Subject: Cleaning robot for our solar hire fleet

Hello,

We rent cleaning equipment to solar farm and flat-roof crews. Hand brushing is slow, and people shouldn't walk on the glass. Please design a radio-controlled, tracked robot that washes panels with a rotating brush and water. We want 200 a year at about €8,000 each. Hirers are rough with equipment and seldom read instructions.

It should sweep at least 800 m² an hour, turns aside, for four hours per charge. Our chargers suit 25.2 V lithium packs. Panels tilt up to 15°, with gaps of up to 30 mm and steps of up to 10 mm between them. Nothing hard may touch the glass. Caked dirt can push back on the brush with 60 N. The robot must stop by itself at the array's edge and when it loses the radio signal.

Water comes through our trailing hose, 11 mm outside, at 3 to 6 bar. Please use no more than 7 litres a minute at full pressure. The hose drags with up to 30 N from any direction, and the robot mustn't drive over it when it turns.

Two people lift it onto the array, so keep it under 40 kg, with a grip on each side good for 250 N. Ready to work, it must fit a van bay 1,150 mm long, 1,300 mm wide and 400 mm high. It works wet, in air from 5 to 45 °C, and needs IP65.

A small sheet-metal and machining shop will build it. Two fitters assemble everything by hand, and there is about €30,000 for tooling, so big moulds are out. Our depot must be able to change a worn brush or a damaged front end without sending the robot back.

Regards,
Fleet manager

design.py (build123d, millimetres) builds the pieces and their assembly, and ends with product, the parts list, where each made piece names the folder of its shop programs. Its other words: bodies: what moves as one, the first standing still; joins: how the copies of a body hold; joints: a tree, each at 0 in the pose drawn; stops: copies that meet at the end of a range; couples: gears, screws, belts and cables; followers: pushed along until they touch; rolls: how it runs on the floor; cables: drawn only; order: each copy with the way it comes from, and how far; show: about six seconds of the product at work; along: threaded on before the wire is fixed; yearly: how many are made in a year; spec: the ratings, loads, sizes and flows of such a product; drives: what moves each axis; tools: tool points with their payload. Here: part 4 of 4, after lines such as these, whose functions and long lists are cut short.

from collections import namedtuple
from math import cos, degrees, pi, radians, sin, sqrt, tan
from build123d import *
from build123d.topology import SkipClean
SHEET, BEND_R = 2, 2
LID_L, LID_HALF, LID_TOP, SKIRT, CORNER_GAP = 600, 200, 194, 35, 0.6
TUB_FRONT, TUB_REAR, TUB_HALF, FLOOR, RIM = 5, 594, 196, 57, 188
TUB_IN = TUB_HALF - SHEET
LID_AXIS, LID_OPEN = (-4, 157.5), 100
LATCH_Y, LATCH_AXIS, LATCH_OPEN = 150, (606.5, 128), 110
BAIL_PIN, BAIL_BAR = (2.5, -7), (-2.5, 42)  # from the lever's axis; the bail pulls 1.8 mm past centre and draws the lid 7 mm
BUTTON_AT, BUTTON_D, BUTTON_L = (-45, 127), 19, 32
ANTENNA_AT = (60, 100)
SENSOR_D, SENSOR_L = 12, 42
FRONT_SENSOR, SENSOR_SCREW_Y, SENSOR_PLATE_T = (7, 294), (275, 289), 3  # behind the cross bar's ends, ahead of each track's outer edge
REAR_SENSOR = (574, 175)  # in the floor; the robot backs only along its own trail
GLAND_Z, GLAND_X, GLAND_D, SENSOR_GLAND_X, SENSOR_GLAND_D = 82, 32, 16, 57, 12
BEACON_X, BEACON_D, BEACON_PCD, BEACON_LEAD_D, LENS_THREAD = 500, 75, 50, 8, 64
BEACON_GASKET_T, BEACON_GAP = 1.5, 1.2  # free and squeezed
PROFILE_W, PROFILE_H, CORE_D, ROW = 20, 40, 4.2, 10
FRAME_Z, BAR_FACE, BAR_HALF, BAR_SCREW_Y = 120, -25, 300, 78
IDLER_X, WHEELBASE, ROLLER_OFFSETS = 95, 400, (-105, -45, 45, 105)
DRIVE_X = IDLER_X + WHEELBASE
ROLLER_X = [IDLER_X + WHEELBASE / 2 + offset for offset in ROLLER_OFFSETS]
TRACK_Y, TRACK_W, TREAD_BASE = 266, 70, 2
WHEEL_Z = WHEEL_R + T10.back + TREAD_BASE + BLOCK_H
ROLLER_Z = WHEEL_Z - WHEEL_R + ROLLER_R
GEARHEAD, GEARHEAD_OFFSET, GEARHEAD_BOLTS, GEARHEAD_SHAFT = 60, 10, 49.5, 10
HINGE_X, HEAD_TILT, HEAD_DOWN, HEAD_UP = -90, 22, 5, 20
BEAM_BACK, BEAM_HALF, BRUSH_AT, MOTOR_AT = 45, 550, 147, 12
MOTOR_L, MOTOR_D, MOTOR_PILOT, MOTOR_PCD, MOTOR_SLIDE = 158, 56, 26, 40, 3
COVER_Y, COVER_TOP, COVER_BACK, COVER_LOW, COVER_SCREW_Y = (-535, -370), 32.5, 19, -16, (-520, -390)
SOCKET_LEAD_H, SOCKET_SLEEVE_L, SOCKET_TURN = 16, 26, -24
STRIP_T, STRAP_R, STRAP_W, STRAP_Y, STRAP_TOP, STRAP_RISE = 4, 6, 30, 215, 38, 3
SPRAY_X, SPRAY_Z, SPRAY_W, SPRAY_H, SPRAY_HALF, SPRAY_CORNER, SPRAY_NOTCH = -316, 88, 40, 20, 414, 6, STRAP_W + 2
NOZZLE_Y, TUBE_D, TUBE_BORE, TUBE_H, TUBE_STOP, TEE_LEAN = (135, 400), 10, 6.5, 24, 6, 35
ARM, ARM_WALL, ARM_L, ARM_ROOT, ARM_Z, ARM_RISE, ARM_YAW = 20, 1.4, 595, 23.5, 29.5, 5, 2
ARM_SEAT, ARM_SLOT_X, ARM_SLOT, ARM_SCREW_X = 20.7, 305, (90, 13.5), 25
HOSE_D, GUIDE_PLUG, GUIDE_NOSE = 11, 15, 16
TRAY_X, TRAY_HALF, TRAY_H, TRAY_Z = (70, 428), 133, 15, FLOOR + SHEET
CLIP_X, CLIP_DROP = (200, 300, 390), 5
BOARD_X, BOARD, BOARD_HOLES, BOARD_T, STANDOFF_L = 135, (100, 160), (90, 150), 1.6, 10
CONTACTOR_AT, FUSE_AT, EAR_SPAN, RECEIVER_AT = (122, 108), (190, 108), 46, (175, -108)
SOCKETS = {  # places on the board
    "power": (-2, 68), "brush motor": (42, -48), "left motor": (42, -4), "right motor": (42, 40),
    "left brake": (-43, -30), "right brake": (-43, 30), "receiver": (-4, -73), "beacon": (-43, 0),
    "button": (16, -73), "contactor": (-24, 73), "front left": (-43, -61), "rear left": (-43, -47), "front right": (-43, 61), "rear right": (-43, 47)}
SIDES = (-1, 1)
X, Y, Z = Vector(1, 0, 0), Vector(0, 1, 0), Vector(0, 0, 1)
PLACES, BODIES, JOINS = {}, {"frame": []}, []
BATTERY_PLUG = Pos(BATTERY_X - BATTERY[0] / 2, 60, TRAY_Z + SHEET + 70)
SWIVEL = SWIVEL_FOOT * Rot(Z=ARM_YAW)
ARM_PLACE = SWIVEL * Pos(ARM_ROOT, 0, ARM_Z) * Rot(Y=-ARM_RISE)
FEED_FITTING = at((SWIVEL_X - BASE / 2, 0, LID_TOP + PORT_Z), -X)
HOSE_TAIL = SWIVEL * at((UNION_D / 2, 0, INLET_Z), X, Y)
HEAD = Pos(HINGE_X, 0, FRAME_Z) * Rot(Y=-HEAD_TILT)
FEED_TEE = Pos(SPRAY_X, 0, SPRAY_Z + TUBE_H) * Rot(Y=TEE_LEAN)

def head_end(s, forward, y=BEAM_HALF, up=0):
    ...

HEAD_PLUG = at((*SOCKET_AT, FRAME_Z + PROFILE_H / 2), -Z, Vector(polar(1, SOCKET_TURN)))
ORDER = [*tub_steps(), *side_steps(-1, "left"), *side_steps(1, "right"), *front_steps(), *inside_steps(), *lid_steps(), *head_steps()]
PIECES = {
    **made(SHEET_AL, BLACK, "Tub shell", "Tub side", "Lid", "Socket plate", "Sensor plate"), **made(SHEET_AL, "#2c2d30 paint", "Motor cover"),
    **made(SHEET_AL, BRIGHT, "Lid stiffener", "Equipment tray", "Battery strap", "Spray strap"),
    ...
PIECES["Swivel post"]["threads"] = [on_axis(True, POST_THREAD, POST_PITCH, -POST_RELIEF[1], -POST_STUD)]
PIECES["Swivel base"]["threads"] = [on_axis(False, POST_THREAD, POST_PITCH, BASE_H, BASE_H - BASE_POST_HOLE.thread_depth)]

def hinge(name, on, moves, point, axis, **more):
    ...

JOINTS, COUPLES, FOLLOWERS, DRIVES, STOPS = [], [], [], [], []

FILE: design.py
for n, (s, side) in enumerate(zip(SIDES, ("left", "right")), 1):
    JOINTS.append(hinge(f"{side} track", "frame", f"{side} drive wheel", (DRIVE_X, s * TRACK_Y, WHEEL_Z), -Y))
    DRIVES.append({"joint": f"{side} track", "by": [f"Track gearmotor-{n}", f"Track motor shaft-{n}"], "rated": 6, "peak": 10, "speed": 384, "brake": True})
    for body, x, z in [(f"{side} idler", IDLER_X, WHEEL_Z), *((f"{side} roller {k + 1}", x, ROLLER_Z) for k, x in enumerate(ROLLER_X))]:
        JOINTS.append(hinge(body, "frame", body, (x, s * TRACK_Y, z), -Y))
        COUPLES.append({"follows": body, "drive": f"{side} track", "between": [BODIES[body][0], f"Drive wheel-{n}"], "belt": f"Track belt-{n}"})
    JOINTS.append(hinge(f"{side} latch", "frame", f"{side} latch", (LATCH_AXIS[0], s * LATCH_Y, LATCH_AXIS[1]), Y, range=[0, LATCH_OPEN],
                        holds_by=[f"Latch lever-{n}", f"Latch base-{n}"]))  # the gasket pulls the bail taut, which holds the lever on its post, 16 degrees past centre
    JOINTS.append(hinge(f"{side} bail", f"{side} latch", f"{side} bail", (LATCH_AXIS[0] + BAIL_PIN[0], s * LATCH_Y, LATCH_AXIS[1] + BAIL_PIN[1]), Y, range=[-LATCH_OPEN, 10]))
    FOLLOWERS.append({"joint": f"{side} bail", "between": [f"Latch bail-{n}", f"Latch keeper-{n}"], "pushed": True})  # the lip keeps it back until it is slack
    STOPS += [{"joint": f"{side} latch", "at": angle, "between": [f"Latch lever-{n}", f"Latch base-{n}"]} for angle in (0, LATCH_OPEN)]
BRUSH_CENTRE = head_end(-1, BRUSH_AT, 0).position
JOINTS += [hinge("head hinge", "frame", "head", (HINGE_X, 0, FRAME_Z), Y, range=[-HEAD_DOWN, HEAD_UP], holds_by="load"),
           hinge("brush motor", "head", "brush motor", head_end(-1, MOTOR_AT).position, Y), hinge("brush", "head", "brush", BRUSH_CENTRE, Y),
           hinge("idle stub", "head", "idle stub", head_end(1, BRUSH_AT).position, Y),
           hinge("lid", "frame", "lid", (LID_AXIS[0], 0, LID_AXIS[1]), -Y, range=[0, LID_OPEN], after={"left latch": LATCH_OPEN, "right latch": LATCH_OPEN}, holds_by="hand"),
           hinge("hose swivel", "lid", "hose arm", SWIVEL.position, Z, holds_by="load")]
COUPLES.append({"follows": "brush", "drive": "brush motor", "between": ["Pulley-2", "Pulley-1"], "belt": "Brush belt-1"})
COUPLES.append({"follows": "idle stub", "drive": "brush", "ratio": 1, "between": ["Idle stub-1", "Cross pin-2"]})  # the pin drives it by its slot
DRIVES.append({"joint": "brush motor", "by": ["Brush gearmotor-1", "Brush motor shaft-1"], "rated": 4.3, "peak": 8.5, "speed": 1800, "brake": False})
STOPS += [{"joint": "head hinge", "at": angle, "between": ["Stop shoe-1", "Stop slider-1"]} for angle in (-HEAD_DOWN, HEAD_UP)]
STOPS += [{"joint": "lid", "at": 0, "between": ["Lid gasket-1", "Tub shell-1"]}, {"joint": "lid", "at": LID_OPEN, "between": ["Lid-1", "Hinge base-1"]}]


def routed(d, *corners, body="frame"):
    """Points and ways of a lead that runs straight between corners and bends round them at 3.3 diameters."""
    corners = [Vector(c) for c in corners]
    ways = [(b - a).normalized() for a, b in zip(corners, corners[1:])]
    points = [(corners[0], ways[0])]
    for corner, a, b in zip(corners[1:], ways, ways[1:]):
        reach = max(3.3 * d * tan(radians(a.get_angle(b) / 2)), 2.5 * d)
        points += [(corner - a * reach, a), (corner + b * reach, b)]
    return [[body, list(p), list(way)] for p, way in [*points, (corners[-1], ways[-1])]]


def via(body, place, point, way):
    return [body, list((place * Pos(*point)).position), list(((place * Pos(*way)).position - place.position).normalized())]


def cable(d, colour, through):
    return {"d": d, "finish": f"{colour} rubber", "through": through}


def lead(d, colour, *corners):
    return cable(d, colour, routed(d, *corners))


def rising(socket, height, shift=0):
    """The first two corners of a lead that leaves its plug on the board."""
    x, y = SOCKETS[socket]
    return (BOARD_X + x + shift, y, TRAY_Z + STANDOFF_L + BOARD_T + 7), (BOARD_X + x + shift, y, height)


def falling(x, y, height, end):
    return (x, y, height), (x, y, end)

# Rails
#   25.2 V, 40 A   battery, XT60 plug, 30 A fuse, contactor, "power" socket; 4 mm2. It feeds the three H-bridges (MOSFETs of 60 V, 100 A).
#   25.2 V, 2 A    from the 3 A fuse by the "contactor" socket, a 2 A board fuse and the main button. It feeds the contactor's coil, brakes, beacon and
#                  sensors, so the button cuts all drives and sets the brakes; the controller also drops coil (Q13) and brakes when the radio is lost.
#                  A divider on it gauges the battery: beacon and handset warn at 15%; at 5% the brush stops, which leaves some 370 m to drive home.
#   5 V, 12 V      1 A converters on the board: microcontroller, receiver and encoders; gate drivers.
# Loads; each bridge has a shunt, an amplifier and a comparator that cuts its gate drivers at the limit
#   track motors   3.3 A, limited to 5.6 A (10 N m): Q5 to Q8 and Q9 to Q12, "left motor" and "right motor" sockets, 2 x 1 mm2
#   their brakes   0.2 A each by Q14, and their Hall encoders: "left brake" and "right brake" sockets, 5 cores
#   brush motor    7.5 A, limited to 15 A (8.5 N m): Q1 to Q4 with a thermometer, "brush motor" socket, gland, head socket and plug, 2 x 1.5 mm2; its fan hangs on its terminals
#   edge sensors   four inputs, 3 cores each, the front ones through glands; beacon: Q15, 2 cores; receiver: serial in and out, 4 cores, and a coaxial lead to the antenna
MOTOR_Z, FUSE_TOP, CONTACTOR_TOP = WHEEL_Z + GEARHEAD_OFFSET, TRAY_Z + SHEET + 26, TRAY_Z + SHEET + 36
DUCT_Y, DUCT_BACK_Y, CLIP_Z = TUB_IN - 17, TUB_IN - 7, LID_TOP - 2 * SHEET - CLIP_DROP
SENSOR_LEAD_Z = FRAME_Z - PROFILE_H / 2 - SENSOR_PLATE_T + SENSOR_L - 6
PLUG_X, PLUG_Y, PLUG_Z = (BATTERY_PLUG * Pos(X=-16)).position
ARM_HOSE = [((250, 0, 19.5), 9), ((ARM_SLOT_X, 0, 9), 13), ((365, 0, 0.6), 2), ((420, 0, 0), 0), ((ARM_L + GUIDE_NOSE, 0, 0), 0), ((ARM_L + 130, 0, -38), 33)]  # point, fall
CABLES = [
    lead(5, "red", (PLUG_X, PLUG_Y + 4, PLUG_Z), (FUSE_AT[0] + 6, PLUG_Y + 4, PLUG_Z), *falling(FUSE_AT[0] + 6, FUSE_AT[1], PLUG_Z, FUSE_TOP)),
    lead(5, "red", *falling(FUSE_AT[0] - 6, FUSE_AT[1], 120, FUSE_TOP)[::-1], *falling(CONTACTOR_AT[0] + 9, CONTACTOR_AT[1] + 6, 120, CONTACTOR_TOP)),
    lead(5, "red", *rising("power", 122, -3.6), *falling(CONTACTOR_AT[0], CONTACTOR_AT[1] - 3, 122, CONTACTOR_TOP)),
    lead(5, "black", *rising("power", PLUG_Z, 3.6), (PLUG_X - 25, PLUG_Y - 4, PLUG_Z), (PLUG_X, PLUG_Y - 4, PLUG_Z)),
    lead(3, "grey", *rising("contactor", 115, 1.5), *falling(CONTACTOR_AT[0] - 11, CONTACTOR_AT[1] + 8, 115, CONTACTOR_TOP)),
    lead(2, "red", *rising("contactor", 140, -2.5), *falling(FUSE_AT[0], FUSE_AT[1] + 5, 140, FUSE_TOP)),
    lead(4, "grey", *rising("button", 130), (170, -DUCT_BACK_Y, 130), (215, -DUCT_BACK_Y, 163), (460, -DUCT_BACK_Y, 163), (500, -DUCT_BACK_Y, BUTTON_AT[1]),
         (540, -DUCT_BACK_Y, BUTTON_AT[1]), (540, *BUTTON_AT), (TUB_REAR - BUTTON_L, *BUTTON_AT)),
    lead(4, "grey", *rising("receiver", 100), *falling(131, RECEIVER_AT[1], 100, 68), (RECEIVER_AT[0] - 23, RECEIVER_AT[1], 68)),
    lead(3, "black", (RECEIVER_AT[0] + 23, RECEIVER_AT[1], 68), *falling(214, RECEIVER_AT[1], 125, 68)[::-1], *falling(214, -DUCT_BACK_Y, 125, 150), (450, -DUCT_BACK_Y, 150),
         (480, -DUCT_BACK_Y, ANTENNA_AT[1]), (555, -DUCT_BACK_Y, ANTENNA_AT[1]), (555, *ANTENNA_AT), (TUB_REAR - 14, *ANTENNA_AT)),
    lead(7, "black", *rising("brush motor", 112), (150, -160, 112), (95, -160, GLAND_Z), (GLAND_X, -160, GLAND_Z), (GLAND_X, -247, GLAND_Z),
         *((HEAD_PLUG * Pos(x, 0, -SOCKET_LEAD_H)).position for x in (64, SOCKET_SLEEVE_L))),
    cable(7, "black", [via("frame", HEAD_PLUG, (0, 0, 44), Z), ["frame", [-34, -262, 50], [0.3, -1, 0]], via("head", HEAD, (48, -392, -58), (-0.5, -1, 0.6)),
                       via("head", HEAD, (19 - MOTOR_AT, -410, -19), (-1, 0, 1))]),
    cable(2.5, "red", [via("head", HEAD, (-MOTOR_AT, MOTOR_L - BEAM_HALF, 0), Y), via("head", HEAD, (-MOTOR_AT, COVER_Y[1] - SHEET - 10, 0), Y)]),
    cable(4, "grey", [*routed(4, *rising("beacon", 110), (50, 110, 110), (16, 110, 150), (30, 70, 152)),
                      *routed(4, (40, -70, 168), (75, -70, 168), (130, 0, CLIP_Z), (420, 0, CLIP_Z), (455, 0, 172), *falling(BEACON_X, 0, 172, LID_TOP + BEACON_GAP), body="lid")]),
    cable(TUBE_D, "black", [via("lid", FEED_FITTING, (0, 0, 0), Z), via("lid", FEED_FITTING, (0, 0, 30), Z), via("head", FEED_TEE, (0, 0, 35), -Z), via("head", FEED_TEE, (0, 0, 15), -Z)]),
    {**cable(HOSE_D, "orange", [via("hose arm", HOSE_TAIL, (0, 0, 42), Z), *(via("hose arm", ARM_PLACE, p, X.rotate(Axis.Y, fall)) for p, fall in ARM_HOSE)]), "finish": "#eba04a plastic"}]
for s, side in zip(SIDES, ("left", "right")):
    CABLES += [
        lead(6, "black", *rising(f"{side} motor", 148), (208, s * DUCT_Y, 148), (450, s * DUCT_Y, 148), *falling(DRIVE_X, s * 105, 148, MOTOR_Z + 29)),
        lead(5, "grey", *rising(f"{side} brake", 159), (200, s * DUCT_Y, 159), (435, s * DUCT_Y, 159), *falling(DRIVE_X, s * 55, 159, MOTOR_Z + 26)),
        lead(4, "grey", *rising(f"rear {side}", 170), (170, s * DUCT_Y, 170), *falling(REAR_SENSOR[0], s * REAR_SENSOR[1], 170, FLOOR + SENSOR_L)),
        lead(4, "black", *rising(f"front {side}", 128), *falling(SENSOR_GLAND_X, s * 171, 128, GLAND_Z), *falling(SENSOR_GLAND_X, s * 234, 112, GLAND_Z)[::-1],
             (FRONT_SENSOR[0], s * 268, SENSOR_LEAD_Z), (FRONT_SENSOR[0], s * (FRONT_SENSOR[1] - SENSOR_D / 2), SENSOR_LEAD_Z))]

product = {
    "name": "Tracked solar panel cleaning robot", "yearly": 200, "pieces": PIECES, "bodies": BODIES, "joins": JOINS, "joints": JOINTS, "stops": STOPS,
    "couples": COUPLES, "followers": FOLLOWERS, "drives": DRIVES, "cables": CABLES, "order": ORDER,
    "rolls": {"along": [-1, 0, 0], "wheels": [["left track", "Drive wheel-1"], ["right track", "Drive wheel-2"]]},
    "tools": [{"on": "Brush roller-1", "at": [BRUSH_CENTRE.X, 0, 0], "payload_kg": 0}],
    "show": [{"move": {"head hinge": HEAD_UP}, "seconds": 0.7}, {"move": {"head hinge": 0}, "seconds": 0.7}, {"light": True, "seconds": 0.3},
             {"move": {"roll": 500, "brush motor": 3600, "hose swivel": 50}, "seconds": 2.2, "steady": True},
             {"move": {"roll": 0, "brush motor": 7200, "hose swivel": -50}, "seconds": 2.2, "steady": True}],
    "spec": {"grams": 35000,
             "size": [1030, 1150, 320], "volts": 25.2, "ip": 65, "run_hours": 4,
             "watts": 160,  # mean while cleaning; the motors are rated 270 W in all
             "flows": [{"of": "water", "bar": 6, "bore": 5.5, "in": list((HOSE_TAIL * Pos(Z=40)).position), "out": list((FEED_FITTING * Pos(Z=9)).position)},
                       {"of": "water", "bar": 6, "bore": 1, "in": list((FEED_TEE * Pos(Z=30)).position), "out": [SPRAY_X, NOZZLE_Y[1], SPRAY_Z - STRIP_T - 12]}],
             "loads": [{"on": "Hose guide-1", "newtons": 30, "way": [0, 0, -1]}, {"on": "Brush roller-1", "newtons": 60, "way": [1, 0, 0]},
                       *({"on": f"Handle-{n}", "newtons": 250, "way": [0, 0, 1]} for n in (1, 2))]},
}
